**Caged mini toy quadcopter: product brief**

**Who and why**
- Children from 8 and their families, flying in living rooms. They want an aircraft that fits the palm and survives bumps.
- It joins our range of radio-controlled toys as a cheap product, so cost comes first.
- Volume: 200,000 a year.

**Size and mass**
- At most 115 x 95 mm in plan and 35 mm high.
- At most 35 g ready to fly.

**Flight**
- 5 minutes on a charge.
- Still climbs well with the battery half used.
- Holds its height with the stick released.
- Obeys the handset at 25 m.
- Front and back can be told apart in a dim room.

**Knocks and safety**
- A wall, a ceiling or a flat hand must not touch turning blades.
- A blocked propeller stops within half a second.
- Survives a 1 m drop onto a hard floor.
- EN IEC 62115 for electric toys. A battery that can be reached needs a tool, and the screw must stay with its cover.

**Use at home**
- Flying again within two minutes of a flat battery.
- A broken propeller is changed with one small screwdriver, and the right spare is easy to pick.

**Must work with**
- The range's 2.4 GHz handset.
- The range's 5 V USB charging lead, for one 3.7 V lithium cell, ending in a two-pole BT2.0 socket.

**Who makes it**
- We have a moulding hall, a tool room and assembly lines. Suppliers cover electronics, motors, batteries, pressed, turned and die-cast metal, springs, rubber, foam, textiles, decoration and packaging.

## Design

**What about 30 grams must do**

Five minutes of hover sets the battery, and the battery sets much of the weight. I budget 29 g. Adding up the pieces, with 1.2 g of steel screws, 0.3 g of motor leads and 0.6 g of finger rings, gives nearer 33 g, so I size the drives for 33 g. The other load cases are a flat hand on top, a blocked rotor, and a 1 m drop, which brings 0.033 kg x 9.81 x 1 m = 0.3 J.

**Rotor size inside the outline**

Four rotors stand at x ±20.3 and y ±27.8 mm, in ducts of 36 mm. The propellers measure 34.4 mm across, which leaves 0.8 mm at the tips. The body comes to 84.9 x 100.4 mm.

The brief's width would allow ducts of about 41 mm. Larger discs would cut the ideal hover power by some 13 %, but shell and frame would gain about a fifth in area and 2 g or more. Power rises with weight to the power 1.5, so that takes back most of the gain. I keep the smaller body.

**Direct drive from a brushed motor**

Brushless motors would last longer, but each needs a three-phase controller. A brushed coreless motor needs one transistor, which suits a cheap toy. Gears would add two wheels and a bearing at each rotor. I take the 615 size, 6 x 15 mm, and press the propeller straight onto its 0.8 mm shaft.

- I estimate that hover takes 25,700 rpm and 0.37 mN m at each rotor. The motor is rated at 0.4 mN m.
- At 0.58 mN m an ampere plus 0.1 A for friction, that is 0.74 A. Hover stays only 8 % under the rating by estimate, and the braces called for below will take some of that, so the motor's heat over a full flight has to be measured with them.
- Full throttle on a full cell takes 1.15 A, or about 0.61 mN m. This lies above the rating, so it is for short climbs only. The controller's 1.25 A limit gives 0.66 mN m. It doesn't yet limit how long a climb lasts: that time has to be found from the motor's heating and set in the controller.
- The propellers' estimated pull is 55 g on a full cell and 47 g on a half-used one. The finger rings take 3 % of it, which leaves 53 g and 46 g: 46 / 33 = 1.4 times the weight.

The motor's own bronze bushes carry the rotor. At full lift each propeller pulls with only 55 / 4 = 14 g.

**Three layers, with the frame in the middle**

Two half shells clamped round the motors would save a moulding. Opening them to change a propeller would then loosen motors and wiring too. So a lower frame carries everything: the belly hangs below it, and the upper shell is only a lid with guards.

The frame is natural PP, which lets light through. A blue lamp in the nose and a red one in the tail make it glow, and that tells front from back. Shell and belly are black PP. Walls are 0.7 mm in shell and frame and 0.75 mm in the belly.

**Guards moulded with the deck**

Separate guards would mean 800,000 more pieces a year, with clips that can let go. Instead each guard is part of the shell: a 9.5 mm ring on three arched spokes, 0.95 mm wide and 2 mm deep. The mould's core rises through the duct and forms the guard's underside, so no slides are needed. The ring's top is at 29.3 mm and the hub's at 27.1 mm, so a flat hand stops 2.2 mm above the hub.

That ring alone would leave an opening 13 mm wide above the blades, and the struts alone one of 14 mm below them. A child's fingertip could reach in, and light PP blades and the quick stop help only once a finger has been hit. So each guard has a second ring, 25 mm across, and a ring 22 mm across joins the frame's struts. Both are 0.7 mm wide, and no opening to the blades is wider than 7.4 mm. I take a child's fingertip as 8.6 mm across. It then stops about 1 mm above the blades or 2 mm below them, and inside the small ring it can touch only the round hub.

The two finger rings cover 103 mm² of the blades' 929 mm². The air's pressure on them is a quarter of the disc's loading, so at a drag coefficient of about 1.1 they take 1.1 x 103 / (4 x 929) = 3 % of the lift.

**Holding the motors**

A collar in the frame takes the top 4 mm of each can. A pod in the belly takes the lower end, and its ribs bear under the end cap. One screw beside each motor draws pod and collar together. Small crush ribs, 0.1 mm tight a side, take up the spread in can and mouldings.

Three struts 1.1 mm wide join each collar to its duct. The two free ones are 4.4 mm deep at the collar and 2 mm at the duct, because a knock on the pod bends them most at the collar. The third roofs the channel for the motor's leads. The pods are also the feet, and two windows in each let the wash cool the can.

**A battery that comes out**

A built-in cell with a charging socket would save the door, but then play stops while it charges. A removable 200 mAh cell, 30 x 17 x 7.5 mm, lets a spare go straight in. It carries the BT2.0 plug that fits the USB lead.

In hover the motors need about 2.45 V of the cell's 3.7 V. Chopping brings the cell's current to 4 x 0.74 x 2.45 / 3.7 = 2 A, or about 2.2 A with electronics and lamps. 0.2 Ah / 2.2 A is 5.5 minutes to empty, so 5 minutes uses 92 %.

The door hooks in by two tongues and closes on one M1.6 screw in a brass insert. The screw's thread is driven once through a 1.3 mm hole in the door, and its 1.1 mm neck then slides there. It cannot fall out. Door and switch slider are ABS, which is stiffer than PP.

**Board, sensors and wiring**

One 0.8 mm board lies above the cell. It carries controller, radio, inertial sensor and pressure sensor. A foam ring shields the pressure sensor from the wash, which would upset the height hold. The aerial is a bent wire of about a quarter wave.

The slide switch is rated at 0.5 A and the motors can draw 5 A, so it only turns on a main transistor. A blocked motor has 1.2 ohm in its winding and about 0.25 ohm in the rest of its circuit, so it would draw 4.2 V / 1.45 ohm = 2.9 A. The controller holds it to 1.25 A and stops all four rotors after 0.2 s.

Each motor's two leads climb beside the can, run between keepers in the belly's channel and end in a 3 A plug on top of the board. The cell's leads lie in a loop, so cell and socket lift out by 15 mm and are parted outside the bay. No lead crosses a moving joint.

**Processes at 200,000 a year**

Shell, frame, belly, door, slider, light windows and propellers are injection moulded. At this volume the moulds pay. All open along the rotors' axes, so walls have draft and nothing undercuts them. The two foams are die cut. The board is etched and its components are soldered on. Motors, cell, connectors, switch, lamps, aerial, screws and insert are bought.

**Assembly and service**

1. The insert goes into the belly, then the motors with their leads.
2. The frame comes down over the cans and takes four screws from above and two from below.
3. The tested board goes on with two screws, and the four plugs are pressed in.
4. Propellers are pressed on. One pip marks clockwise and two mark anticlockwise, on the hub and on the frame beside each duct.
5. The shell takes six screws from below. Its two end screws sit off centre, so it fits one way round only.
6. Cell and door close the bay.

To change a propeller, the owner takes out the six shell screws and pulls it off. Motors and board stay put.

**Check against the brief**

- Size: met, 100.4 x 84.9 x 29.3 mm against 115 x 95 x 35 mm.
- Mass: about 33 g against 35 g by estimate, to be weighed again with the pods' braces called for below.
- Flight time: 5 minutes by calculation without the braces, with only 8 % of the cell left, to be worked out again and tested with them.
- Climb on a half-used cell: 1.4 times the weight by estimate without the braces, to be tested with them.
- Height hold and 25 m reach: to be tested.
- Front and back: met, blue and red lamps.
- Charging lead: met, by the cell's BT2.0 plug. Link to the handset: to be tested.
- Flat hand, wall or ceiling: met at rest, with 2.2 mm over the hub. Under hard pressure it is to be tested, because the blade tips pass about 0.7 mm below the guards' feet.
- Blocked propeller: set to 0.2 s, to be tested. At low throttle it is missed: below about 1.25 A x 1.45 ohm = 1.8 V a blocked motor never reaches the limit that starts the 0.2 s. The controller's threshold must therefore fall with the throttle.
- 1 m drop: missed until the pods are braced, and the main risk. I estimate that a side load on one pod stresses the struts by 4 to 5 MPa a newton. PP yields near 25 MPa, so about 5 N is the limit, and less at sharp corners. The pod then gives about 2 mm, which takes up 0.5 x 5 N x 2 mm = 5 mJ of the drop's 0.3 J. A landing on the side of one pod may therefore bend its struts for good, unless the belly's channel takes most of the blow. The finger ring between the struts helps a little and isn't counted. So each pod must be braced against the belly's middle before release, which costs some weight and wash. Beside the pods that middle is only the battery bay's 0.75 mm wall, open below for the door, which would bend under a brace. Where the braces can land, how the wall is stiffened there and what both weigh has still to be worked out. Whether the braces can take the rest of the blow is for the drop test to show.
- EN IEC 62115: tool and captive screw met, the rest to be tested.
- Two-minute battery change: to be tested.
- Propeller change: met, one cross-head screwdriver and marked spares.
- Cost: not costed. As it comes first in the brief, bought parts, mouldings, moulds and assembly must be priced before release.

The finger rings need their own safety test, because a finger that is pressed in hard may bend them or push them apart. Closer or thicker bars would block more air and add weight. The model doesn't yet have the pods' braces.

design.py (build123d, millimetres) builds the pieces and their assembly, and ends with product, the parts list, where each made piece names the folder of its shop programs. Its other words: bodies: what moves as one, the first standing still; joins: how the copies of a body hold; joints: a tree, each at 0 in the pose drawn; holds_by: the pair that keeps a setting, or hand, or load; stops: copies that meet at the end of a range; cables: drawn only; order: each copy with the way it comes from, and how far; show: about six seconds of the product at work; yearly: how many are made in a year; spec: the ratings, loads, sizes and flows of such a product; turn: leaves its place by turning; drives: what moves each axis; balances: it walks, flies, swims or balances. Part 1 of 2:

FILE: design.py
"""Caged mini quadcopter. The front is -y. Shell, frame, belly and door have their origin on the floor, under the middle."""

import math

from build123d import *


# Plan of the body
LENGTH, WIDTH, CORNER_R = 100, 84.5, 22.5
BAND = 0.2  # the milky frame stands out beyond the shell
SHOULDER_W, SHOULDER_H, SHOULDER_R = 1.9, 1.3, 2
ROTOR_X, ROTOR_Y = 20.3, 27.8
DUCT_R, EDGE_R = 18, 0.4
ARM_ANGLE = 48
WINDOW_TIP, WINDOW_BASE, WINDOW_HALF = 38.7, 46.3, 13
WINDOW_TIP_R, WINDOW_CORNER_R = 5, 0.9
WEB_X, WEB_Y, WEB_SIZE, WEB_ANGLE = 8, 42.2, (8, 2.6), 34  # where the window's wall runs into the duct's
SLOT_INNER, SLOT_OUTER = (19.1, 1.15), (25.8, 0.65)  # y and radius of the tapered slot's ends
BAR = [(13.4, 3.2, 10.4, 0), (12.2, 2.4, 10.7, 0.15), (11.2, 1.8, 10.85, 0.4), (10.2, 1.2, 10.85, 0.75), (9, 0.6, 10.85, 0.9)]  # length, width, y, height: it blends into the deck
VENT_PITCH, VENT_W, VENT_Y = 2.1, 1.7, 11.25
LIGHT_RIBS = [(29.5, 7.8), (32.5, 6.8), (35.2, 5.8), (37.4, 4.8)]  # x, length
LIGHT_RIB_W, LIGHT_RIB_PROUD = 1, 0.2

# Heights above the floor
BASE_Z, SEAM_Z, DECK_Z, GUARD_Z = 17, 21, 24, 29.3
WALL, BELLY_WALL, ABS_WALL, DRAFT = 0.7, 0.75, 1.1, 1
FLOOR_Z, CEILING_Z = BASE_Z + WALL, DECK_Z - WALL
FRAME_EDGE_R, ROOT_R = 2, 0.25
CRUSH, CRUSH_RIB_D, SEAT_PLAY = 0.1, 0.6, 0.05  # a side: press fits grip on narrow ribs that flatten, in a seat with play

# Guards
RING_D, RING_W, SPOKE_W, SPOKE_BLEND_R = 9.5, 0.95, 0.95, 0.9
RING_H, SPOKE_H = 2, 2
SPOKE_LINE = [(4.3, 28.2), (11.5, 27.4), (18.6, 24.7)]  # radius and height of the spoke's middle
FOOT_AT, FOOT_LENGTH, FOOT_W, FOOT_H, FOOT_LEAN = 18.6, 2.8, 1.4, 1.9, 27
UPPER_RING, LOWER_RING = (12.5, 26.9, 2), (11, 18, 1.6)  # finger rings in the guard and on the frame's struts: radius, height of the middle, depth

# Propellers
PROP_Z, PROP_PITCH, ROOT_SLOPE = 20.4, 24, 0.62
PROP_R, TIP_CORNER_R = 17.2, 0.8
HUB_R, HUB_SIDE, HUB_H, HUB_BOSS_R, HUB_HOLE_D = 3, 3.9, 6.7, 1.2, 0.6
HUB_HOLE_DEPTH = 0.8  # blind, so that the shaft's end bears on a solid floor
PIP_R, PIP_H, PIP_LEAN, PIP_SPREAD = 0.6, 0.25, 34, 50
TRAILING_Y = 2.4
BLADE = [(1.5, -1.8, 0.45), (4.7, -3.3, 0.45), (7.9, -3.9, 0.45), (11.1, -3.6, 0.55), (14.3, -2.8, 0.7), (17.5, -1.6, 0.9)]  # radius, leading edge's y, trailing edge's z
AEROFOIL = [(0, 0), (0.08, 0.5), (0.2, 0.9), (0.45, 1), (0.75, 1), (0.9, 0.8), (1, 0)]  # share of the chord from the trailing edge, share of the swell
BLADE_T, BLADE_EDGE_T = 0.8, 0.25
BLADE_TRIM, CAMBER = 0.1, 0.06
PROP_BORE, PROP_RIB_D, PROP_CRUSH = 0.95, 0.36, 0.08  # three ribs in the bore grip the motor's shaft

# Motors: coreless size 615, with a 0.8 mm shaft
MOTOR_D, MOTOR_L, SHAFT_D, SHAFT_OUT = 6, 15, 0.8, 5
MOTOR_Z = 4
MOTOR_TOP = MOTOR_Z + MOTOR_L
PROP_SEAT_H = MOTOR_TOP + SHAFT_OUT - PROP_Z
MOTOR_SEAT_D = MOTOR_D + 2 * SEAT_PLAY
COLLAR_D, COLLAR_HOLE_D, COLLAR_Z, COLLAR_PLAY = 7.8, 3, 15, 0.1
STRUT_W, ROOF_W, EAR_AT, EAR_D = 1.1, 2.8, 6.4, 3.9
STRUT_TOP, STRUT_KEEL_AT, EAR_T = (19.4, 19), 6, 0.9  # heights at the collar and at the duct; the keel rises from that radius
HAND_PIP_AT, HAND_PIP_D, HAND_PIP_PITCH = (29.4, 8.8), 1.2, 2.4  # on the frame's floor, as many beside each duct as its propeller has

# Screws: 1.4 x 4 for plastics
SCREW_D, SCREW_L, HEAD_D, HEAD_H = 1.4, 4, 2.7, 1.16
PILOT_D, CLEAR_D, BOSS_D, LEAD_IN = 1.1, 1.6, 2.9, 0.2
SIDE_SCREWS = [(x, y) for x in (-36, 36) for y in (-11, 11)]
END_SCREW_X, END_SCREW_Y, END_PAD_D = 2.2, 37.4, 4  # both lie on one side of the lamps, so the shell fits one way round only
END_SCREWS = [(END_SCREW_X, -END_SCREW_Y), (END_SCREW_X, END_SCREW_Y)]
BODY_SCREWS = SIDE_SCREWS + END_SCREWS
KEY_X, KEY_Y, KEY_L = -1.7, 37.7, 3.2  # ribs on which the end bosses of a shell that is turned round would stand
WELL_D, WELL_Z = 3.1, 18.4
TAB_W, TAB_DROP, TAB_PLAY, TAB_LEAN = 6, 1, 0.2, 10

# Belly
BAY_X, BAY_L, BAY_W, BAY_Z, BAY_CORNER_R, BAY_EDGE_R = 3.3, 63, 19.4, 7.2, 3, 1.9
LUG_OUT, LUG_Y, LUG_W, LUG_T, LUG_BOSS_H = 2.2, 4.5, 4.4, 1, 3.8  # the bay's ends are screwed to the frame
LUGS = [(BAY_X + side * (BAY_L / 2 + LUG_OUT), -side * LUG_Y) for side in (-1, 1)]
WAIST_AT, WAIST_Y, WAIST_Z = 18.7, 16.6, 12.2  # the room in which the channels meet
CHANNEL_W = 3.8
CHANNEL = [(2, 13.4), (21, 12.6)]  # distance from the rotor's axis, underside
KEEPERS_AT, KEEPER_GAP, KEEPER_TOP = (8, 15), 1.3, 16.6  # pairs of ribs in the channel between which the leads are pressed
POD_R, POD_FOOT_R, POD_KNEE_Z, POD_EDGE_R = 4.15, 2.4, 3.4, 1.3
POD_VENT_W, POD_VENT_Z, POD_VENT_R = 4.4, (1.7, 13.5), (2.75, 3.25)  # two windows bare the can to the propeller's wash
BULGE_L, BULGE_Z = 5.2, 0.6  # the leads climb in it beside the can
GUIDE_Z, GUIDE_W, SEAT_R, GRIP_H = 14, 1.1, 2.1, 3
POD_BOSS_H, POD_WEB_T = 4.6, 1

# Battery door
DOOR_X, DOOR_Z, DOOR_WALL, DOOR_GAP = (-21.4, 31.5), 9.5, 1, 0.2
TONGUE_Y, TONGUE_W, TONGUE_OUT, TONGUE_CORNER = 5, 4, 1.8, 1
LIP_X, LIP_L, LIP_H, LIP_PLAY, LIP_LEAD_IN = (-18.8, 21), 4, 2.2, 0.15, (0.4, 1.2)  # side lips guide the door into the bay
DOOR_SCREW_X, DOOR_WELL_D, DOOR_BOSS_D, DOOR_GUIDE_D = -18.3, 3.6, 5.4, 1.9
DOOR_SCREW_D, DOOR_SCREW_L, DOOR_HEAD_D, DOOR_HEAD_H = 1.6, 6, 3.2, 1.3  # M1.6
# Captive, as EN IEC 62115 asks: the thread is driven once through the door's narrow hole, and the neck then slides in it
DOOR_NECK_D, DOOR_NECK_L, DOOR_HOLE_D = 1.1, 4, 1.3
INSERT_HOLE_D, INSERT_KNURL_D, INSERT_L = 2.6, 2.9, 3  # set hot from inside, on a shoulder against which the screw draws it
DOOR_SCREW_Z = DOOR_Z - DOOR_WALL
INSERT_Z = DOOR_SCREW_Z + DOOR_NECK_L

# Board and what is soldered to it
BOARD_Z, BOARD_T, BOARD_L, BOARD_W, BOARD_BEVEL = 20, 0.8, 52, 16.4, 3.5
BOARD_FLAT_AT, BOARD_Y, BOARD_CORNER_R = 19.3, 15.8, 0.6
BOARD_NOTCH_AT, BOARD_NOTCH_W = 21, 2.8  # the motors' leads come up in the notches
BOARD_SPAN, BOARD_FINGER_W = 69, 4  # two fingers carry the side lamps under the light windows
BOARD_TOP = BOARD_Z + BOARD_T
BOARD_SCREWS, BOARD_BOSS_Z = [(17.9, 6.1), (-17.9, -6.1)], 16.2
BOARD_PINS, BOARD_PIN_D, BOARD_PIN_HOLE_D = [(0, -14), (0, 14)], 1, 1.2
BOARD_RESTS, REST_D, REST_GAP = [(0, -4.6), (0, 4.6), (24.2, -4), (-19.4, 5)], 1.4, 0.1
PIN_OUT = 1.6  # legs, clipped after soldering
MOTOR_SOCKET_AT = 22  # from the rotor's axis to the socket's open end
EZMATE = dict(size=(4.5, 4.2, 1.4), mated=1.55, pitch=1.2, lead_z=0.9, wall=0.4)  # Molex Pico-EZmate, 2 poles, pressed in from above
LEAD_WINDOW_AT, LEAD_WINDOW_X = 19.2, 1.6  # the motors' plugs come up through the frame's floor
SWITCH_X, SWITCH_SIZE, SWITCH_PITCH, SWITCH_HOLE_D = -24, (3.7, 8.5, 3.5), 2.5, 0.8  # SS12D00
LEVER_W, LEVER_L, THROW = 1.5, 8, 2
SLIDER_FLANGE, SLIDER_NUB, SLIDER_SLEEVE_H, SLIDER_SOCKET_H = (4.6, 9), (2.4, 3, 2.1), 3.65, 3.4
SLIDER_PLAY, OVERTRAVEL = 0.3, 0.4
LAMP_Y, LAMP_Z, LAMP_D, LAMP_L, LAMP_LEG_T = 30.6, 19.9, 3, 5.2, 0.4  # in the nose and the tail
LAMP_PAD_X, LAMP_PAD_Y = 2.4, 14.2
# The lamps' legs run from the board past the tapered slot: y, x, z
LAMP_LEGS = [(LAMP_PAD_Y - 0.8, LAMP_PAD_X, BOARD_TOP + LAMP_LEG_T / 2), (18, LAMP_PAD_X, BOARD_TOP + LAMP_LEG_T / 2), (26, 1.1, LAMP_Z), (LAMP_Y, 1.25, LAMP_Z)]
AERIAL_AT, AERIAL_D, AERIAL_HOLE_D, AERIAL_H, AERIAL_L = (-15, 7), 0.5, 0.7, 2.7, 24.5
BARO_AT, BARO_FOAM_D, BARO_FOAM_HOLE_D, BARO_FOAM_T, BARO_RIB_H = (10.5, 0), 6.4, 3.4, 3, 0.4
LENS_SIZE, LENS_X, LENS_POST_D, LENS_POST_Y = (10.2, 9), 33.4, 1.4, 3.2

# Cell and leads
CELL, CELL_PAD, CELL_PAD_R = (30, 17, 7.5), (20, 12, 2), 1
CELL_PLAY, CELL_STOP, CELL_STOP_Y = 0.25, (0.9, 7, 5.5), -4
CELL_STOP_X = CELL[0] / 2 + CELL_PLAY + CELL_STOP[0] / 2
BT2 = dict(section=(3.6, 5.6), grip=4.5, nose=5, socket=8, pitch=2, wall=0.5)  # BT2.0 cell connector; its housing's sizes are estimates
LEAD_D, LEAD_BEND = 0.65, 2  # AWG 28
CELL_LEAD_D, CELL_LEAD_BEND, CELL_LEAD_HOLE_D = 1.5, 4.5, 0.9  # AWG 24 in silicone
# The cell's socket hangs on two leads of 26 and 31 mm, which lie in a loop: cell and socket lift 15 mm clear of the bay together
CELL_PLUG_AT = (CELL[0] / 2, CELL_LEAD_BEND, 12.35)
CELL_LEAD_HOLES = [(17.3, -CELL_LEAD_BEND), (20.3, -CELL_LEAD_BEND)]  # plus, minus

# Rotors: name, x, y, heading of the arm toward the middle, hand (1: anticlockwise from above), angle of a blade
ROTORS = [
    ("front left", ROTOR_X, -ROTOR_Y, 180 - ARM_ANGLE, -1, 30),
    ("front right", -ROTOR_X, -ROTOR_Y, ARM_ANGLE, 1, 50),
    ("rear right", -ROTOR_X, ROTOR_Y, -ARM_ANGLE, -1, 88),
    ("rear left", ROTOR_X, ROTOR_Y, 180 + ARM_ANGLE, 1, 106),
]
ARMS = [Location((x, y, 0), heading) for _, x, y, heading, _, _ in ROTORS]
HANDS = [hand for _, _, _, _, hand, _ in ROTORS]
PIPS = {-1: 1, 1: 2}
ENDS = [Location((0, 0, 0), turn) for turn in (0, 180)]
MOTOR_SOCKETS = [arm * Location((MOTOR_SOCKET_AT, 0, BOARD_TOP)) for arm in ARMS]
UP = (Align.CENTER, Align.CENTER, Align.MIN)
DOWN = (Align.CENTER, Align.CENTER, Align.MAX)
ALONG = (Align.MIN, Align.CENTER, Align.CENTER)
LYING = (Align.MIN, Align.CENTER, Align.MIN)
SLOPE = math.tan(math.radians(DRAFT))


def level(z):
    return Plane.XY.offset(z)


def edges_at(shape, z):
    return [e for e in shape.edges() if abs(e.bounding_box().min.Z - z) < 1e-3 and e.bounding_box().size.Z < 1e-3]


def inner_edges(shape, z):
    """The edges of the holes and islands in the largest flat face at z."""
    face = shape.faces().filter_by(Plane.XY).filter_by_position(Axis.Z, z - 1e-3, z + 1e-3).sort_by(SortBy.AREA)[-1]
    return [e for wire in face.inner_wires() for e in wire.edges()]


def drafted(plan, z_root, z_end, angle=DRAFT):
    """The plan, extruded from z_root to z_end, narrowing by the draft."""
    with BuildPart() as block:
        with BuildSketch(level(z_root)):
            add(plan)
        extrude(amount=z_end - z_root)
        draft([f for f in block.faces() if abs(f.normal_at().Z) < 0.5], Plane((0, 0, z_root), z_dir=(0, 0, z_end - z_root)), angle)
    return block.part


def rounded(length, width, r):
    with BuildSketch() as plan:
        RectangleRounded(length, width, r)
    return plan.sketch


def post(d, z_root, z_end, tip=0, root=0):
    """A round boss, pin or well that narrows from its root by the draft; tip is a lead-in at its end, root a radius at its foot."""
    toe, heel = (d / 2 + root, z_root), (d / 2 - SLOPE * root, z_root + math.copysign(root, z_end - z_root))
    with BuildPart() as part:
        with BuildSketch(Plane.XZ):
            with BuildLine():
                Polyline(heel, (d / 2 - SLOPE * abs(z_end - z_root), z_end), (0, z_end), (0, z_root), toe)
                if root:
                    TangentArc(toe, heel, tangent=(-1, 0))
            make_face()
        revolve(axis=Axis.Z)
        if tip:
            chamfer([e for e in edges_at(part, z_end) if e.is_closed], tip)
    return part.part


def bore(d, z_mouth, z_end, lead_in=LEAD_IN, angle=0):
    """A hole with a lead-in at its mouth; d is its size at the end, from which it widens by the draft angle."""
    way = math.copysign(lead_in, z_end - z_mouth)
    r = d / 2 + math.tan(math.radians(angle)) * (abs(z_end - z_mouth) - lead_in)
    with BuildPart() as part:
        with BuildSketch(Plane.XZ):
            Polygon((0, z_mouth), (r + lead_in, z_mouth), (r, z_mouth + way), (d / 2, z_end), (0, z_end), align=None)
        revolve(axis=Axis.Z)
    return part.part


def crush_ribs(d, z_root, z_end, count=3, start_angle=0, rib_d=CRUSH_RIB_D, crush=CRUSH):
    """Round ribs that a part of size d flattens as it is pressed in from z_end."""
    with BuildPart() as ribs:
        with BuildSketch(level(z_root)):
            with PolarLocations((d + rib_d) / 2 - crush, count, start_angle):
                Circle(rib_d / 2)
        extrude(amount=z_end - z_root)
        chamfer(edges_at(ribs, z_end), rib_d / 3)
    return ribs.part


def outline(inset):
    return rounded(WIDTH - 2 * inset, LENGTH - 2 * inset, CORNER_R - inset)


def end_window(grow=0):
    with BuildSketch() as plan:
        Polygon((0, WINDOW_TIP), (WINDOW_HALF, WINDOW_BASE), (-WINDOW_HALF, WINDOW_BASE), align=None)
        corners = plan.vertices().sort_by(Axis.Y)
        fillet(corners[1:], WINDOW_CORNER_R)
        fillet(plan.vertices().sort_by(Axis.Y)[0], WINDOW_TIP_R)
        if grow:
            offset(amount=grow)
    return plan.sketch


def tapered_slot(grow=0):
    (y0, r0), (y1, r1) = SLOT_INNER, SLOT_OUTER
    r0, r1 = r0 + grow, r1 + grow
    lean = math.asin((r0 - r1) / (y1 - y0))
    a, b = [(r * math.cos(lean), y + r * math.sin(lean)) for y, r in ((y0, r0), (y1, r1))]
    with BuildSketch() as plan:
        with BuildLine():
            Line(a, b)
            ThreePointArc(b, (0, y1 + r1), (-b[0], b[1]))
            Line((-b[0], b[1]), (-a[0], a[1]))
            ThreePointArc((-a[0], a[1]), (0, y0 - r0), a)
        make_face()
    return plan.sketch


def light_ribs(longer=0, narrower=0):
    with BuildSketch() as plan:
        for x, length in LIGHT_RIBS:
            with Locations((x, 0)):
                SlotOverall(length + 2 * longer, LIGHT_RIB_W - 2 * narrower, rotation=90)
    return plan.sketch


def waist(flat_at, half_length):
    """An octagon whose slanted sides stand square to the arms, flat_at from the rotors' axes."""
    c, s = math.cos(math.radians(ARM_ANGLE)), math.sin(math.radians(ARM_ANGLE))
    reach = ROTOR_X * c + ROTOR_Y * s - flat_at
    near, far = [((reach - y * s) / c, y) for y in (half_length / 2, half_length)]
    half = [(far[0], -far[1]), (near[0], -near[1]), near, far]
    with BuildSketch() as plan:
        Polygon(*half, *[(-x, -y) for x, y in half], align=None)
    return plan.sketch


def duct_walls(z_root):
    """The walls round the ducts and end windows, from the deck or the floor to the seam, not yet hollow."""
    with BuildPart() as walls:
        with Locations(*ARMS):
            add(post(2 * (DUCT_R + WALL + 0.1), z_root, SEAM_Z, root=ROOT_R))
        with Locations(*ENDS):
            add(drafted(end_window(WALL + 0.1), z_root, SEAM_Z))
            with Locations(*[Location((side * WEB_X, WEB_Y, 0), side * WEB_ANGLE) for side in (-1, 1)]):
                add(drafted(rounded(*WEB_SIZE, WALL / 2), z_root, SEAM_Z))
    return walls.part


def openings(z_face):
    """The ducts and end windows, from an outer face to the seam."""
    with BuildSketch() as duct:
        Circle(DUCT_R)
    with BuildPart() as cut:
        for places, plan in ((ARMS, duct.sketch), (ENDS, end_window())):
            with Locations(*places):
                add(drafted(plan, z_face, SEAM_Z, -0.6 * DRAFT))
    return cut.part


def shell_skin(inset=0):
    with BuildPart() as skin:
        add(drafted(outline(inset), SEAM_Z, DECK_Z - inset))
        less = 1 - inset / SHOULDER_R * 0.75
        deck = skin.faces().sort_by(Axis.Z)[-1]
        chamfer(deck.edges(), SHOULDER_W * less, SHOULDER_H * less, reference=deck)
        fillet(skin.edges().group_by(Axis.Z)[2], SHOULDER_R - inset)
        if inset:
            fillet(edges_at(skin, DECK_Z - inset), SHOULDER_R - inset)
    return skin.part


def finger_ring(radius, z, depth):
    """It parts the opening round a rotor, so that a child's fingertip stops short of the blades."""
    with BuildPart() as ring:
        with BuildSketch(Plane.XZ):
            with Locations((radius, z)):
                RectangleRounded(WALL, depth, 0.3)
        revolve(axis=Axis.Z)
    return ring.part


def guard():
    """A ring on three arched spokes, each of which lands on the deck in a foot."""
    with BuildPart() as spoke:
        with BuildSketch(Plane.XZ):
            with BuildLine():
                upper = ThreePointArc(*[(r, z + SPOKE_H / 2) for r, z in SPOKE_LINE])
                lower = ThreePointArc(*[(r, z - SPOKE_H / 2) for r, z in SPOKE_LINE])
                Line(upper @ 0, lower @ 0)
                Line(upper @ 1, lower @ 1)
            make_face()
        extrude(amount=SPOKE_W / 2, both=True)
        fillet(spoke.edges().filter_by(GeomType.CIRCLE), EDGE_R)
        # Webs blend it into the ring
        with BuildSketch(level(GUARD_Z - RING_H + 0.3)) as web:
            Circle(RING_D / 2 - 0.05)
            Rectangle(RING_D / 2 + 1.2 * SPOKE_BLEND_R, SPOKE_W - 0.1, align=(Align.MIN, Align.CENTER))
            fillet(web.vertices().filter_by(lambda v: 0 < v.X < RING_D / 2), SPOKE_BLEND_R)
            Circle(SPOKE_LINE[0][0] + 0.1, mode=Mode.SUBTRACT)
            Rectangle(RING_D, 3 * SPOKE_W, align=(Align.MIN, Align.CENTER), mode=Mode.INTERSECT)
        extrude(amount=RING_H - 0.7)
    with BuildPart() as foot:
        with BuildSketch(level(CEILING_Z)):
            with Locations((FOOT_AT, 0)):
                SlotOverall(FOOT_LENGTH, FOOT_W)
        extrude(amount=GUARD_Z - CEILING_Z)
        split(bisect_by=Plane(Location((FOOT_AT, 0, DECK_Z + FOOT_H), (0, FOOT_LEAN, 0))), keep=Keep.BOTTOM)
        fillet(foot.faces().sort_by(Axis.Z)[-1].edges(), EDGE_R + 0.1)
    with BuildPart() as cage:
        with BuildSketch(Plane.XZ):
            with Locations(((RING_D - RING_W) / 2, GUARD_Z - RING_H / 2)):
                RectangleRounded(RING_W, RING_H, 0.3)
        revolve(axis=Axis.Z)
        with PolarLocations(0, 3):
            add(spoke.part)
            add(foot.part)
        add(finger_ring(*UPPER_RING))
    return cage.part


def deck_bar():
    """A raised bar with four dummy vents in its outer flank."""
    with BuildPart() as bar:
        for length, width, y, height in BAR:
            with BuildSketch(level(DECK_Z + height)):
                with Locations((0, y)):
                    RectangleRounded(length, width, 0.45 * width)
        loft(ruled=True)
        with Locations((0, VENT_Y, DECK_Z + 0.1)):
            with GridLocations(VENT_PITCH, 0, 4, 1):
                Box(VENT_W, 2, 1, align=(Align.CENTER, Align.MIN, Align.MIN), mode=Mode.SUBTRACT)
    return bar.part


def shell_tabs():
    """They reach down inside the frame's wall and lean inward as a lead-in."""
    with BuildPart() as room:
        add(shell_skin())
        add(drafted(outline(WALL - BAND + TAB_PLAY), SEAM_Z, SEAM_Z - TAB_DROP, TAB_LEAN))
    with BuildPart() as tabs:
        with BuildSketch(level(SEAM_Z - TAB_DROP)):
            Rectangle(WIDTH, TAB_W)
            with GridLocations(2 * ROTOR_X - TAB_W, 0, 2, 1):
                Rectangle(TAB_W / 2, LENGTH)
            with GridLocations(0, 2 * ROTOR_Y - 2 * TAB_W, 1, 2):
                Rectangle(WIDTH, TAB_W / 2)
            add(outline(WALL - 0.1), mode=Mode.INTERSECT)
            add(outline(2 * WALL + 0.1), mode=Mode.SUBTRACT)
        extrude(amount=TAB_DROP + CEILING_Z - SEAM_Z)
        add(room.part, mode=Mode.INTERSECT)
    return tabs.part


def make_upper_shell():
    with BuildPart() as shell:
        add(shell_skin())
        add(shell_skin(WALL), mode=Mode.SUBTRACT)
        add(duct_walls(CEILING_Z))
        with Locations(*END_SCREWS):
            add(post(END_PAD_D, CEILING_Z, SEAM_Z + REST_GAP))
        add(openings(DECK_Z), mode=Mode.SUBTRACT)
        fillet(inner_edges(shell, DECK_Z), EDGE_R)
        with BuildSketch(level(DECK_Z)):
            for end in ENDS:
                add(end * tapered_slot())
                add(end * light_ribs())
        extrude(amount=-WALL, mode=Mode.SUBTRACT)
        with Locations(*ARMS):
            add(guard())
        with Locations(*ENDS):
            add(deck_bar())
        add(shell_tabs())
        # Posts that hold the board down and prop the deck, and the ring that squeezes the sensor's foam
        with Locations(*BOARD_RESTS):
            add(post(REST_D, CEILING_Z, BOARD_TOP + REST_GAP, root=ROOT_R))
        with BuildSketch(level(CEILING_Z)):
            with Locations(BARO_AT):
                Circle((BARO_FOAM_D + BARO_FOAM_HOLE_D) / 4 + WALL / 2)
                Circle((BARO_FOAM_D + BARO_FOAM_HOLE_D) / 4 - WALL / 2, mode=Mode.SUBTRACT)
        extrude(amount=-BARO_RIB_H)
        # Screw bosses
        with Locations(*BODY_SCREWS):
            add(post(BOSS_D, CEILING_Z, WELL_Z + WALL, root=ROOT_R))
            add(bore(PILOT_D, WELL_Z + WALL, CEILING_Z), mode=Mode.SUBTRACT)
    return shell.part


def frame_skin(inset=0):
    with BuildPart() as skin:
        add(drafted(outline(inset - BAND), SEAM_Z, BASE_Z + inset))
        fillet(edges_at(skin, BASE_Z + inset), FRAME_EDGE_R - inset)
    return skin.part


def strut(keel_z):
    """A blade from the collar to the duct's wall, deepest at the collar, where a knock on the foot bends it most."""
    inner, outer = COLLAR_D / 2 - WALL, DUCT_R + WALL / 2
    with BuildSketch() as plan:
        with Locations((outer / 2, 0)):
            Rectangle(outer + 1, STRUT_W)
    with BuildPart() as part:
        for z in (COLLAR_Z, STRUT_TOP[0]):
            add(drafted(plan.sketch, BASE_Z, z, 0.6 * DRAFT))
        with BuildSketch(Plane.XZ):
            Polygon((inner, keel_z), (STRUT_KEEL_AT, keel_z), (DUCT_R - WALL, BASE_Z), (outer, BASE_Z), (outer, STRUT_TOP[1]), (inner, STRUT_TOP[0] - 0.05), align=None)
        extrude(amount=STRUT_W, both=True, mode=Mode.INTERSECT)
    return part.part


def motor_mount():
    """The collar that holds a motor's nose, on three struts, with the roof of the leads' channel and the ear for the belly's screw."""
    with BuildPart() as mount:
        add(post(COLLAR_D, BASE_Z, MOTOR_TOP + WALL, tip=0.3))
        add(post(COLLAR_D, BASE_Z, COLLAR_Z))
        add(strut(BASE_Z))
        with PolarLocations(0, 2, start_angle=120, angular_range=240):
            add(strut(COLLAR_Z))
        add(finger_ring(*LOWER_RING))
        with Locations((0, 0, BASE_Z)):
            Box(DUCT_R + WALL / 2, ROOF_W, WALL, align=(Align.MIN, Align.CENTER, Align.MIN))
        with BuildSketch(level(BASE_Z)):
            with Locations((-EAR_AT / 2, 0)):
                SlotCenterToCenter(EAR_AT, EAR_D)
            with Locations((-EAR_AT, 0)):
                Circle(CLEAR_D / 2, mode=Mode.SUBTRACT)
        extrude(amount=EAR_T)
        add(bore(MOTOR_SEAT_D, COLLAR_Z, MOTOR_TOP, 0.25, 0.6 * DRAFT), mode=Mode.SUBTRACT)
        add(crush_ribs(MOTOR_D, MOTOR_TOP, COLLAR_Z + 0.4, start_angle=60))
        with Locations((0, 0, MOTOR_TOP)):
            Cylinder(COLLAR_HOLE_D / 2, WALL, align=UP, mode=Mode.SUBTRACT)
        # The collar's skirt straddles the belly's channel, which clocks the pod
        with Locations((0, 0, BASE_Z)):
            Box(COLLAR_D, CHANNEL_W + 2 * COLLAR_PLAY, BASE_Z - COLLAR_Z, align=(Align.MIN, Align.CENTER, Align.MAX), mode=Mode.SUBTRACT)
    return mount.part


def floor_windows():
    """For the motors' plugs, the switch with its slider, and the cell's socket, whose leads are steadied in two notches."""
    (plus_x, lead_y), (minus_x, _) = CELL_LEAD_HOLES
    notch = CELL_LEAD_D + 0.3
    with BuildSketch() as plan:
        add(waist(LEAD_WINDOW_AT, WAIST_Y - BELLY_WALL))
        Rectangle(WIDTH, BAY_W, mode=Mode.SUBTRACT)
        Rectangle(2 * LEAD_WINDOW_X, LENGTH, mode=Mode.SUBTRACT)
        fillet(plan.vertices(), 0.6)
        with Locations((SWITCH_X, 0)):
            RectangleRounded(SLIDER_FLANGE[0] + 2 * SLIDER_PLAY, SLIDER_FLANGE[1] + THROW + 2 * SLIDER_PLAY, 0.8)
        with Locations((plus_x - notch / 2, lead_y + notch / 2)):
            Rectangle(BT2["section"][1] + 0.6, BT2["section"][0] + 0.6, align=Align.MIN)
        with Locations((plus_x, lead_y + notch / 2), (minus_x, lead_y + notch / 2)):
            SlotCenterToCenter(notch, notch, rotation=90)
    return plan.sketch


def make_lower_frame():
    with BuildPart() as frame:
        add(frame_skin())
        add(frame_skin(WALL), mode=Mode.SUBTRACT)
        add(duct_walls(FLOOR_Z))
        # Wells for the body screws
        for places, root in ((SIDE_SCREWS, ROOT_R), (END_SCREWS, 0)):
            with Locations(*places):
                add(post(WELL_D + 2 * WALL, FLOOR_Z, WELL_Z + WALL, root=root))
                add(post(WELL_D, BASE_Z, WELL_Z), mode=Mode.SUBTRACT)
                add(bore(CLEAR_D, WELL_Z, WELL_Z + WALL), mode=Mode.SUBTRACT)
        with Locations((KEY_X, -KEY_Y), (KEY_X, KEY_Y)):
            add(drafted(rounded(WALL + 0.1, KEY_L, 0.3), FLOOR_Z, SEAM_Z - REST_GAP, 0.6 * DRAFT))
        add(openings(BASE_Z), mode=Mode.SUBTRACT)
        with Locations(*ARMS):
            add(motor_mount())
        with BuildSketch(level(BASE_Z)):
            add(floor_windows())
            for end in ENDS:
                add(end * tapered_slot(0.35))
        extrude(amount=WALL, mode=Mode.SUBTRACT)
        # Bosses for the belly's lugs
        with Locations(*LUGS):
            add(post(BOSS_D, FLOOR_Z, BASE_Z + LUG_BOSS_H, root=ROOT_R))
            add(bore(PILOT_D, BASE_Z, BASE_Z + LUG_BOSS_H), mode=Mode.SUBTRACT)
        # Rests, bosses and pins for the board
        with Locations(*BOARD_RESTS):
            add(post(REST_D, FLOOR_Z, BOARD_Z, root=ROOT_R))
        with Locations(*BOARD_SCREWS):
            add(post(BOSS_D, FLOOR_Z, BOARD_Z, root=ROOT_R))
            add(post(BOSS_D, BASE_Z, BOARD_BOSS_Z))
            add(bore(PILOT_D, BOARD_Z, BOARD_BOSS_Z), mode=Mode.SUBTRACT)
        with Locations(*BOARD_PINS):
            add(post(BOARD_PIN_D + 0.8, FLOOR_Z, BOARD_Z, root=ROOT_R))
            add(post(BOARD_PIN_D, BOARD_Z, SEAM_Z, tip=LEAD_IN))
        # Posts behind the light windows and under the lamps, and the cell's end stop
        with Locations(*[(side * LENS_X, side * LENS_POST_Y) for side in (-1, 1)]):
            add(post(LENS_POST_D, FLOOR_Z, CEILING_Z - WALL, root=ROOT_R))
        with GridLocations(0, 2 * LAMP_Y + LAMP_L, 1, 2):
            add(post(REST_D, FLOOR_Z, LAMP_Z - LAMP_D / 2))
        with Locations((CELL_STOP_X, CELL_STOP_Y)):
            add(drafted(rounded(*CELL_STOP[:2], 0.3), BASE_Z, BASE_Z - CELL_STOP[2], 0.6 * DRAFT))
        # The marks of the propellers' hands
        for _, x, y, _, hand, _ in ROTORS:
            with Locations((math.copysign(HAND_PIP_AT[0], x), math.copysign(HAND_PIP_AT[1], y))):
                with GridLocations(HAND_PIP_PITCH, 0, PIPS[hand], 1):
                    add(post(HAND_PIP_D, FLOOR_Z, FLOOR_Z + 2 * PIP_H, tip=LEAD_IN))
    return frame.part


def pod_skin(inset=0):
    """A motor's pod with its foot, the bulge for its leads, and their channel toward the middle."""
    knee_r = POD_R - inset - SLOPE * (BASE_Z - POD_KNEE_Z)
    with BuildPart() as bulge:
        with Locations((BULGE_L / 2 - 0.3, 0)):
            add(drafted(rounded(BULGE_L + 0.6 - 2 * inset, CHANNEL_W - 0.2 - 2 * inset, POD_EDGE_R - inset), BASE_Z, BULGE_Z + inset, 0.6 * DRAFT))
        fillet(edges_at(bulge, BULGE_Z + inset), POD_EDGE_R - inset - 0.2)
    with BuildPart() as channel:
        (x0, z0), (x1, z1) = CHANNEL
        with BuildSketch(mode=Mode.PRIVATE) as plan:
            with Locations(((x0 + x1) / 2, 0)):
                Rectangle(x1 - x0, CHANNEL_W - 2 * inset)
        add(drafted(plan.sketch, BASE_Z, WAIST_Z))
        split(bisect_by=Plane((x0, 0, z0 + inset), z_dir=(z0 - z1, 0, x1 - x0)))
        fillet(channel.faces().sort_by(Axis.Z)[0].edges().sort_by(SortBy.LENGTH)[-2:], POD_EDGE_R - inset - 0.2)
    with BuildPart() as pod:
        with BuildSketch(Plane.XZ) as side:
            Polygon((0, inset), (POD_FOOT_R - 0.65 * inset, inset), (knee_r, POD_KNEE_Z + 0.2 * inset), (POD_R - inset, BASE_Z), (0, BASE_Z), align=None)
            fillet(side.vertices().filter_by(lambda v: v.X > 0 and v.Y < BASE_Z - 1), POD_EDGE_R - inset)
        revolve(axis=Axis.Z)
        add(bulge.part)
        add(channel.part)
    return pod.part


def bay_skin(inset=0):
    with BuildPart() as bay:
        with Locations((BAY_X, 0)):
            add(drafted(rounded(BAY_L - 2 * inset, BAY_W - 2 * inset, BAY_CORNER_R - inset), BASE_Z, BAY_Z + inset))
        fillet(edges_at(bay, BAY_Z + inset), BAY_EDGE_R - inset)
    return bay.part


def cross_skin(inset=0):
    """The four pods and channels, and the waist in which they meet."""
    with BuildPart() as skin:
        with BuildSketch(mode=Mode.PRIVATE) as plan:
            add(waist(WAIST_AT + inset, WAIST_Y - inset))
            fillet(plan.vertices(), BAY_EDGE_R - inset)
        add(drafted(plan.sketch, BASE_Z, WAIST_Z + inset))
        fillet(edges_at(skin, WAIST_Z + inset), POD_EDGE_R - inset)
        with Locations(*ARMS):
            add(pod_skin(inset))
    return skin.part


def door_zone(gap=0):
    """What the door takes of the bay's bottom."""
    with BuildPart() as zone:
        with Locations((DOOR_X[0] + gap, 0, DOOR_Z)):
            Box(DOOR_X[1] - DOOR_X[0] - 2 * gap, BAY_W + 1, DOOR_Z, align=(Align.MIN, Align.CENTER, Align.MAX))
    return zone.part


def door_well(grow=0):
    """The well in the door that sinks its screw's head."""
    with BuildPart() as well:
        with Locations((DOOR_SCREW_X, 0)):
            add(post(DOOR_WELL_D + 2 * grow, BAY_Z, DOOR_SCREW_Z + grow))
    return well.part


def pod_vents(from_below=False):
    """The pod's two windows. from_below: only what opens downward, outside the foot's cup."""
    (low, high), (r_low, r_high), out = POD_VENT_Z, POD_VENT_R, POD_R + 1
    with BuildPart() as ring:
        with BuildSketch(Plane.XZ):
            sill = [(r_high, high)] if from_below else [(r_high, high), (SEAT_R, high), (SEAT_R, low), (r_low + (r_high - r_low) * low / high, low)]
            Polygon((r_low, 0), (out, 0), (out, high), *sill, align=None)
        revolve(axis=Axis.Z)
    with BuildPart() as vents:
        with PolarLocations(POD_R, 2, start_angle=120, angular_range=240):
            add(drafted(rounded(POD_R + 0.6, POD_VENT_W + 0.2, 0.3), 0, high + 1, 0.6 * DRAFT))
        add(ring.part, mode=Mode.INTERSECT)
    return vents.part


def collar_room():
    """What the skirt of the frame's collar takes of a pod's top."""
    with BuildPart() as room:
        with BuildSketch(level(COLLAR_Z)):
            Circle(POD_R + 0.3)
            Rectangle(POD_R + 1, CHANNEL_W, align=(Align.MIN, Align.CENTER), mode=Mode.SUBTRACT)
        extrude(amount=BASE_Z - COLLAR_Z)
    return room.part


def pod_fittings():
    wall_r, can_r = POD_R - BELLY_WALL + 0.05, MOTOR_SEAT_D / 2
    with BuildPart() as webs:
        with PolarLocations(POD_R / 2, 3, start_angle=60):
            add(drafted(rounded(POD_R + 1, GUIDE_W, 0.25), 0, BASE_Z, 0.6 * DRAFT))
    with BuildPart() as fittings:
        # Three ribs guide the can, grip its lower end and bear under its end cap
        with BuildSketch(Plane.XZ):
            Polygon((SEAT_R - 0.1, BELLY_WALL), (SEAT_R, MOTOR_Z), (can_r, MOTOR_Z), (can_r + 0.6 * SLOPE * (GUIDE_Z - MOTOR_Z), GUIDE_Z), (wall_r, COLLAR_Z - 0.1), (wall_r, POD_KNEE_Z), (POD_FOOT_R - 0.1, BELLY_WALL), align=None)
        revolve(axis=Axis.Z)
        add(webs.part, mode=Mode.INTERSECT)
        add(crush_ribs(MOTOR_D, MOTOR_Z, MOTOR_Z + GRIP_H, start_angle=60))
        # The boss under the frame's ear, and its web
        with Locations((-wall_r, 0, COLLAR_Z)):
            Box(EAR_AT - wall_r, POD_WEB_T, COLLAR_Z - BASE_Z + POD_BOSS_H - 0.4, align=(Align.MAX, Align.CENTER, Align.MAX))
        with Locations((-EAR_AT, 0)):
            add(post(BOSS_D, BASE_Z, BASE_Z - POD_BOSS_H, tip=0.3))
            add(bore(PILOT_D, BASE_Z, BASE_Z - POD_BOSS_H + BELLY_WALL), mode=Mode.SUBTRACT)
        # The leads' keepers, with a lead-in
        gap, back, foot = KEEPER_GAP / 2, CHANNEL_W / 2 - BELLY_WALL + 0.1, CHANNEL[0][1] + BELLY_WALL / 3
        for at in KEEPERS_AT:
            with BuildSketch(Plane.YZ.offset(at)):
                Polygon((gap, foot), (back, foot), (back, KEEPER_TOP), (gap, KEEPER_TOP - 0.8), align=None)
                mirror(about=Plane.YZ)
            extrude(amount=BELLY_WALL)
    return fittings.part


def make_belly():
    with BuildPart() as ways:
        # The bay's walls part the cell from the motors' leads
        add(cross_skin(BELLY_WALL))
        add(drafted(rounded(BAY_L, BAY_W + 0.1, BAY_CORNER_R), WAIST_Z, BASE_Z, 0.6 * DRAFT), mode=Mode.SUBTRACT)
    with BuildPart() as belly:
        add(cross_skin())
        add(bay_skin())
        with BuildSketch(level(BASE_Z)):
            for x, y in LUGS:
                with Locations((x - math.copysign(LUG_W / 2, x), y)):
                    RectangleRounded(2 * LUG_W, LUG_W, 1.2)
            with Locations(*LUGS):
                Circle(CLEAR_D / 2 + 0.1, mode=Mode.SUBTRACT)
        extrude(amount=-LUG_T)
        add(ways.part, mode=Mode.SUBTRACT)
        add(bay_skin(BELLY_WALL), mode=Mode.SUBTRACT)
        add(door_zone(), mode=Mode.SUBTRACT)
        with Locations(*ARMS):
            add(collar_room(), mode=Mode.SUBTRACT)
            add(pod_vents(), mode=Mode.SUBTRACT)
            add(pod_fittings())
        # A cross wall stops the cell and carries the boss for the door's insert
        with Locations((-CELL_STOP_X, 0)):
            add(drafted(rounded(CELL_STOP[0], BAY_W - BELLY_WALL, 0.1), DOOR_Z, BASE_Z, 0.6 * DRAFT))
        with Locations((DOOR_SCREW_X, 0)):
            add(post(DOOR_BOSS_D, DOOR_Z, INSERT_Z + INSERT_L))
            add(bore(INSERT_HOLE_D, INSERT_Z + INSERT_L, INSERT_Z, 0.1, 0.6 * DRAFT), mode=Mode.SUBTRACT)
            add(bore(DOOR_GUIDE_D, DOOR_Z, INSERT_Z, 0.5, DRAFT), mode=Mode.SUBTRACT)
        # The slot's ends stop the slider before its lever is strained
        with BuildSketch(level(BAY_Z)):
            with Locations((SWITCH_X, 0)):
                RectangleRounded(SLIDER_NUB[0] + 2 * SLIDER_PLAY, SLIDER_NUB[1] + THROW + 2 * OVERTRAVEL, 0.5)
        extrude(amount=BELLY_WALL, mode=Mode.SUBTRACT)
    return belly.part


def make_battery_door():
    with BuildPart() as room:
        add(bay_skin(DOOR_WALL))
        add(door_well(DOOR_WALL), mode=Mode.SUBTRACT)
    with BuildPart() as door:
        add(bay_skin())
        add(room.part, mode=Mode.SUBTRACT)
        add(door_zone(DOOR_GAP), mode=Mode.INTERSECT)
        add(door_well(), mode=Mode.SUBTRACT)
        with Locations((DOOR_SCREW_X, 0)):
            add(bore(DOOR_HOLE_D, DOOR_SCREW_Z, DOOR_Z, 0.1), mode=Mode.SUBTRACT)
        # Two tongues hook in over the belly's floor, and the door swings shut about them
        with BuildSketch(level(BAY_Z + BELLY_WALL + DOOR_GAP / 2)) as tongues:
            with Locations(*[(DOOR_X[1], y) for y in (-TONGUE_Y, TONGUE_Y)]):
                Rectangle(2 * TONGUE_OUT + 1, TONGUE_W)
            with Locations((DOOR_X[1] + TONGUE_OUT, 0)):
                Rectangle(1, BAY_W, align=(Align.MIN, Align.CENTER), mode=Mode.SUBTRACT)
            chamfer(tongues.vertices().group_by(Axis.X)[-1], TONGUE_CORNER)
        extrude(amount=ABS_WALL)
        chamfer(door.edges().group_by(Axis.X)[-1].group_by(Axis.Z)[0], 0.3)
        # Four lips rise inside the bay's walls, beyond the cell's ends
        outer = BAY_W / 2 - SLOPE * (BASE_Z - DOOR_Z) - BELLY_WALL - LIP_PLAY
        inner, foot, top = outer - DOOR_WALL, BAY_Z + DOOR_WALL - 0.05, DOOR_Z + LIP_H
        for x in LIP_X:
            with BuildSketch(Plane.YZ.offset(x)):
                Polygon((inner - 0.05, foot), (outer, foot), (outer, top - LIP_LEAD_IN[1]), (outer - LIP_LEAD_IN[0], top), (inner, top), align=None)
                mirror(about=Plane.YZ)
            extrude(amount=LIP_L / 2, both=True)
    return door.part


def make_switch_slider():
    with BuildPart() as slider:
        with BuildSketch():
            RectangleRounded(*SLIDER_FLANGE, 0.8)
        extrude(amount=ABS_WALL)
        add(drafted(rounded(LEVER_W + 2 * ABS_WALL, LEVER_W + 2 * ABS_WALL, 0.6), 0, SLIDER_SLEEVE_H))
        add(drafted(rounded(*SLIDER_NUB[:2], 0.5), 0, -SLIDER_NUB[2]))
        fillet(edges_at(slider, -SLIDER_NUB[2]), 0.3)
        with Locations((0, 0, SLIDER_SLEEVE_H)):
            Box(LEVER_W + 2 * SEAT_PLAY, LEVER_W + 2 * SEAT_PLAY, SLIDER_SOCKET_H, align=DOWN, mode=Mode.SUBTRACT)
        chamfer(inner_edges(slider, SLIDER_SLEEVE_H), LEAD_IN)
        add(crush_ribs(LEVER_W, SLIDER_SLEEVE_H - SLIDER_SOCKET_H, SLIDER_SLEEVE_H - 0.4, count=4))
    return slider.part


def make_light_window():
    with BuildPart() as lens:
        with BuildSketch():
            RectangleRounded(*LENS_SIZE, 1)
        extrude(amount=-WALL)
        with BuildSketch():
            with Locations((-LENS_X, 0)):
                add(light_ribs(CRUSH, SEAT_PLAY))
        extrude(amount=WALL + LIGHT_RIB_PROUD)
        fillet(edges_at(lens, WALL + LIGHT_RIB_PROUD), 0.3)
    return lens.part


def blade_section(radius, leading_y, trailing_z):
    """y, z of the mean line and the section's height there, from the trailing to the leading edge, with a little to trim at both."""
    slope = min(PROP_PITCH / (2 * math.pi * radius), ROOT_SLOPE)
    chord = TRAILING_Y - leading_y + 2 * BLADE_TRIM
    return [(TRAILING_Y + BLADE_TRIM - u * chord, trailing_z + chord * u * (slope + 4 * CAMBER * (1 - u)), math.hypot(1, slope) * (BLADE_EDGE_T + swell * (BLADE_T - BLADE_EDGE_T))) for u, swell in AEROFOIL]


def blade():
    with BuildPart() as wing:
        for row in BLADE:
            with BuildSketch(Plane.YZ.offset(row[0])):
                with BuildLine():
                    upper, lower = [Spline(*[(y, z + side * t / 2) for y, z, t in blade_section(*row)]) for side in (1, -1)]
                    Line(upper @ 0, lower @ 0)
                    Line(upper @ 1, lower @ 1)
                make_face()
        loft()
        with BuildSketch(level(-1)) as plan:
            with BuildLine():
                leading = Spline(*[row[:2] for row in BLADE])
                Polyline(leading @ 1, (BLADE[-1][0], TRAILING_Y), (BLADE[0][0], TRAILING_Y), leading @ 0)
            make_face()
            Circle(PROP_R, mode=Mode.INTERSECT)
            fillet(plan.vertices().filter_by(lambda v: v.X > PROP_R - 1 and abs(v.Y) > 1), TIP_CORNER_R)
            Circle(HUB_R - 0.05, mode=Mode.SUBTRACT)
        extrude(amount=HUB_H, mode=Mode.INTERSECT)
    return wing.part


def clockwise_propeller(pips):
    with BuildPart() as prop:
        with BuildSketch(Plane.XZ):
            with Locations((0, HUB_SIDE)):
                Circle(HUB_R)
            Rectangle(HUB_R, HUB_SIDE, align=Align.MIN)
            Rectangle(HUB_R + 1, HUB_H, align=Align.MIN, mode=Mode.INTERSECT)
        revolve(axis=Axis.Z)
        with PolarLocations(0, 3):
            add(blade())
        sunk, lean = HUB_R + PIP_H - PIP_R, math.radians(PIP_LEAN)
        with Locations((0, 0, HUB_SIDE + sunk * math.cos(lean))):
            with PolarLocations(sunk * math.sin(lean), pips, start_angle=180, angular_range=pips * PIP_SPREAD):
                Sphere(PIP_R, rotation=(90, 0, 0))
        # The hub is cored out round the boss that takes the shaft
        with BuildSketch(Plane.XZ) as pocket:
            top = HUB_H - 1.7
            Polygon((HUB_BOSS_R, 0), (HUB_R - 0.8, 0), (HUB_R - 1, top), (HUB_BOSS_R + 0.05, top), align=None)
            fillet(pocket.vertices().group_by(Axis.Y)[-1], 0.3)
        revolve(axis=Axis.Z, mode=Mode.SUBTRACT)
        add(bore(PROP_BORE, 0, PROP_SEAT_H), mode=Mode.SUBTRACT)
        add(crush_ribs(SHAFT_D, PROP_SEAT_H, 2 * LEAD_IN, rib_d=PROP_RIB_D, crush=PROP_CRUSH))
        with Locations((0, 0, HUB_H)):
            Cylinder(HUB_HOLE_D / 2, HUB_HOLE_DEPTH, align=DOWN, mode=Mode.SUBTRACT)
    return prop.part


def make_propeller_a():
    """Turns clockwise, seen from above."""
    return clockwise_propeller(PIPS[-1])


def make_propeller_b():
    """Turns anticlockwise, seen from above."""
    clockwise = clockwise_propeller(PIPS[1])
    with BuildPart() as prop:
        add(clockwise)
        mirror(about=Plane.XZ, mode=Mode.REPLACE)
    return prop.part


def board_outline():
    with BuildSketch() as plan:
        Rectangle(BOARD_L, BOARD_W)
        chamfer(plan.vertices(), BOARD_BEVEL)
        Rectangle(BOARD_SPAN, BOARD_FINGER_W)
        add(waist(BOARD_FLAT_AT, BOARD_Y))
        with Locations(*ARMS):
            Rectangle(BOARD_NOTCH_AT, BOARD_NOTCH_W, align=(Align.MIN, Align.CENTER), mode=Mode.SUBTRACT)
        fillet(plan.vertices(), BOARD_CORNER_R)
    return plan.sketch


def make_control_board():
    with BuildPart() as board:
        with BuildSketch():
            add(board_outline())
            for places, d in ((BOARD_SCREWS, CLEAR_D), (BOARD_PINS, BOARD_PIN_HOLE_D), ([AERIAL_AT], AERIAL_HOLE_D), (CELL_LEAD_HOLES, CELL_LEAD_HOLE_D)):
                with Locations(*places):
                    Circle(d / 2, mode=Mode.SUBTRACT)
            with Locations((SWITCH_X, 0)):
                with GridLocations(0, SWITCH_PITCH, 1, 3):
                    Circle(SWITCH_HOLE_D / 2, mode=Mode.SUBTRACT)
        extrude(amount=BOARD_T)
    return board.part


def make_sensor_foam():  # an open-cell ring between board and deck keeps the propellers' wash off the pressure sensor
    with BuildPart() as ring:
        with BuildSketch():
            Circle(BARO_FOAM_D / 2)
            Circle(BARO_FOAM_HOLE_D / 2, mode=Mode.SUBTRACT)
        extrude(amount=BARO_FOAM_T)
    return ring.part


def make_cell_pad():
    with BuildPart() as pad:
        with BuildSketch():
            RectangleRounded(*CELL_PAD[:2], CELL_PAD_R)
        extrude(amount=CELL_PAD[2])
    return pad.part


# Bought parts


def make_motor_stator():
    """Can, end cap with its brush posts, and the tube that carries the magnet and two bronze bushes."""
    r, bush = MOTOR_D / 2, SHAFT_D / 2 + 0.02
    with BuildPart() as stator:
        with BuildSketch(Plane.XZ) as side:
            Rectangle(r, MOTOR_L, align=Align.MIN)
            fillet(side.vertices().group_by(Axis.Y)[-1].sort_by(Axis.X)[-1], 0.3)
            Polygon((0, 0.6), (1.2, 0.6), (1.2, 1), (r - 0.25, 1), (r - 0.25, 14.7), (1.3, 14.7), (1.3, 13.6), (0.95, 13.6), (0.95, 12.8), (2.15, 12.8), (2.15, 4.1), (bush, 4.1), (bush, 5.5), (0.7, 5.5),
                    (0.7, 13.6), (bush, 13.6), (bush, MOTOR_L), (0, MOTOR_L), align=None, mode=Mode.SUBTRACT)
        revolve(axis=Axis.Z)
        with Locations((0, 0, 1)):
            with PolarLocations(1.55, 2, start_angle=90):
                Box(1.6, 0.6, 0.9, align=UP)
    return stator.part

def make_motor_armature():
    """Shaft, commutator and copper cup winding."""
    r, top = SHAFT_D / 2, MOTOR_L + SHAFT_OUT
    with BuildPart() as armature:
        with BuildSketch(Plane.XZ):
            Polygon((0, 0.63), (r, 0.63), (r, 1.1), (0.7, 1.1), (0.7, 3), (2.3, 3), (2.3, 2.7), (2.6, 2.7), (2.6, 14), (2.3, 14), (2.3, 3.7), (0.8, 3.7), (0.8, 4.03), (r, 4.03), (r, top - 0.1), (r - 0.1, top), (0, top), align=None)
        revolve(axis=Axis.Z)
    return armature.part


def make_motor_socket():
    """A flat header, open at the top and toward the leads, with a key in its closed end."""
    (length, width, height), wall = EZMATE["size"], EZMATE["wall"]
    with BuildPart() as header:
        Box(length, width, height, align=LYING)
        with Locations((0, 0, wall)):
            Box(length - wall, width - 2 * wall, height, align=LYING, mode=Mode.SUBTRACT)
        with Locations((length - 2 * wall, 0)):
            Box(wall, 2 * wall, height, align=LYING)
    return header.part


def make_motor_plug():
    (length, width, _), wall = EZMATE["size"], EZMATE["wall"]
    with BuildPart() as housing:
        with Locations((0, 0, wall)):
            Box(length - wall, width - 2 * wall + 0.02, EZMATE["mated"] - wall, align=LYING)
        with Locations((length - 2 * wall, 0)):
            Box(wall, 2 * wall, EZMATE["mated"], align=LYING, mode=Mode.SUBTRACT)
    return housing.part


def cell_plug_nose(grow=0):
    """Two of its corners are bevelled, so that it goes in one way round only."""
    with BuildPart() as nose:
        with BuildSketch(Plane.YZ.offset(BT2["grip"])) as section:
            Rectangle(*[size - 2 * BT2["wall"] + grow for size in BT2["section"]])
            chamfer(section.vertices().group_by(Axis.Y)[-1], 0.7)
        extrude(amount=BT2["nose"])
    return nose.part


def make_cell_plug():  # it stands on the cell's protection board
    with BuildPart() as housing:
        Box(BT2["grip"], *BT2["section"], align=ALONG)
        add(cell_plug_nose(0.02))
    return housing.part


def make_cell_socket():
    with BuildPart() as housing:
        with Locations((BT2["grip"], 0)):
            Box(BT2["socket"], *BT2["section"], align=ALONG)
        add(cell_plug_nose(), mode=Mode.SUBTRACT)
    return housing.part


def make_switch_body():
    with BuildPart() as body:
        Box(*SWITCH_SIZE, align=DOWN)
        with Locations((0, 0, -1)):
            Box(LEVER_W + 1.1, LEVER_W + THROW + 2.2, 2.1, align=DOWN, mode=Mode.SUBTRACT)
            Box(LEVER_W + 0.1, LEVER_W + THROW, SWITCH_SIZE[2], align=DOWN, mode=Mode.SUBTRACT)
        with GridLocations(0, SWITCH_PITCH, 1, 3):
            Cylinder(SWITCH_HOLE_D / 2 - 0.05, PIN_OUT, align=UP)
    return body.part


def make_switch_lever():
    with BuildPart() as lever:
        with Locations((0, 0, -1.03)):
            Box(LEVER_W + 1, LEVER_W + 2, 2.04, align=DOWN)
            Box(LEVER_W, LEVER_W, SWITCH_SIZE[2] + LEVER_L - 1.03, align=DOWN)
    return lever.part


def make_lamp():
    """A 3 mm LED without a flange, along y, with its long legs formed."""
    with BuildPart() as lamp:
        for y, x, z in LAMP_LEGS:
            with BuildSketch(Plane.XZ.offset(LAMP_Y - y)):
                with Locations((x, z - LAMP_Z)):
                    Rectangle(LAMP_LEG_T, LAMP_LEG_T)
        loft(ruled=True)
        mirror(about=Plane.YZ)
        with BuildSketch() as side:
            Rectangle(LAMP_D / 2, LAMP_L, align=Align.MIN)
            fillet(side.vertices().group_by(Axis.Y)[-1].sort_by(Axis.X)[-1], LAMP_D / 2 - 0.1)
        revolve(axis=Axis.Y)
    return lamp.part


def make_aerial():  # a quarter wave at 2.4 GHz
    with BuildPart() as aerial:
        with BuildLine(Plane.XZ):
            FilletPolyline((0, -0.5), (0, AERIAL_H), (-AERIAL_L, AERIAL_H), radius=1)
        with BuildSketch(level(-0.5)):
            Circle(AERIAL_D / 2)
        sweep()
    return aerial.part


def make_cell():  # the pouch and the protection board that is taped over its +x end, as one block
    with BuildPart() as cell:
        Box(*CELL, align=DOWN)
        fillet(cell.edges(), 1)
    return cell.part


def screw(shank, head_d, head_h):
    """A pan head with a cross recess; shank is the outline from the tip to the head, as radius and z."""
    with BuildPart() as part:
        with BuildSketch(Plane.XZ) as side:
            Polygon((0, shank[0][1]), *shank, (head_d / 2, 0), (head_d / 2, head_h), (0, head_h), align=None)
            fillet(side.vertices().group_by(Axis.Y)[-1].sort_by(Axis.X)[-1], 0.5)
        revolve(axis=Axis.Z)
        with BuildSketch(Plane.XZ):
            Polygon((-0.9, head_h), (-0.25, 0.2), (0.25, 0.2), (0.9, head_h), align=None)
        wing = extrude(amount=0.2, both=True, mode=Mode.PRIVATE)
        with PolarLocations(0, 2, angular_range=180):
            add(wing, mode=Mode.SUBTRACT)
    return part.part


def make_tapping_screw():
    r = SCREW_D / 2
    return screw([(0.15, -SCREW_L), (r, 0.8 * SCREW_D - SCREW_L), (r, 0)], HEAD_D, HEAD_H)


def make_door_screw():
    r, neck = DOOR_SCREW_D / 2, DOOR_NECK_D / 2
    return screw([(r - LEAD_IN, -DOOR_SCREW_L), (r, LEAD_IN - DOOR_SCREW_L), (r, -DOOR_NECK_L), (neck, -DOOR_NECK_L), (neck, 0)], DOOR_HEAD_D, DOOR_HEAD_H)


def make_door_insert():
    """A plain pilot, and two bands of knurl that stand 0.15 mm over the hole."""
    tooth = INSERT_KNURL_D - INSERT_HOLE_D
    with BuildPart() as insert:
        Cylinder(INSERT_HOLE_D / 2, INSERT_L, align=DOWN)
        with BuildSketch(level(0), level(-0.45 * INSERT_L)):
            with PolarLocations(INSERT_HOLE_D / 2, 12):
                RegularPolygon(tooth / 2, 4)
        extrude(amount=-0.3 * INSERT_L)
        Cylinder(DOOR_SCREW_D / 2, INSERT_L, align=DOWN, mode=Mode.SUBTRACT)
    return insert.part


def motor_lead(arm, side):
    """Out of the end cap, up beside the can, along the channel, up through the frame's floor and over the board's edge into the plug."""
    r, y, pole = LEAD_BEND, side * LEAD_D / 2, side * EZMATE["pitch"] / 2
    climb, crest, plug_z = MOTOR_D / 2 + 0.7, COLLAR_Z + 0.2, BOARD_TOP + EZMATE["lead_z"]
    rise = MOTOR_SOCKET_AT - r
    up, down, on = (0, 0, 1), (0, 0, -1), (1, 0, 0)
    way = [
        ((climb - 2 * r, y, MOTOR_Z), down), ((climb - r, y, MOTOR_Z - r), on), ((climb, y, MOTOR_Z), up), ((climb, y, crest - r), up), ((climb + r, y, crest), on),
        ((rise - r, y, crest), on), ((rise, y, crest + r), up), ((rise, pole, plug_z - r), up), ((MOTOR_SOCKET_AT, pole, plug_z), on),
    ]
    return [["frame", list((arm * Location(at)).position), list(Vector(heading).rotate(Axis.Z, arm.orientation.Z))] for at, heading in way]


def cell_lead(hole, side):
    """Out of the socket's lower (-1) or upper (1) pole, round the loop, and up into its hole in the board."""
    r, (x, y, z) = CELL_LEAD_BEND, CELL_PLUG_AT
    x, z = x + BT2["grip"] + BT2["socket"], z + side * BT2["pitch"] / 2
    way = [((x, y, z), (1, 0, 0)), ((x + r, 0, z), (0, -1, 0)), ((x, -y, z), (-1, 0, 0)), ((hole[0] + r, -y, z), (-1, 0, 0)), ((*hole, z + r), (0, 0, 1)), ((*hole, BOARD_Z), (0, 0, 1))]
    return [["frame", list(at), list(heading)] for at, heading in way]


def copies(name, count):
    return [f"{name}-{k + 1}" for k in range(count)]
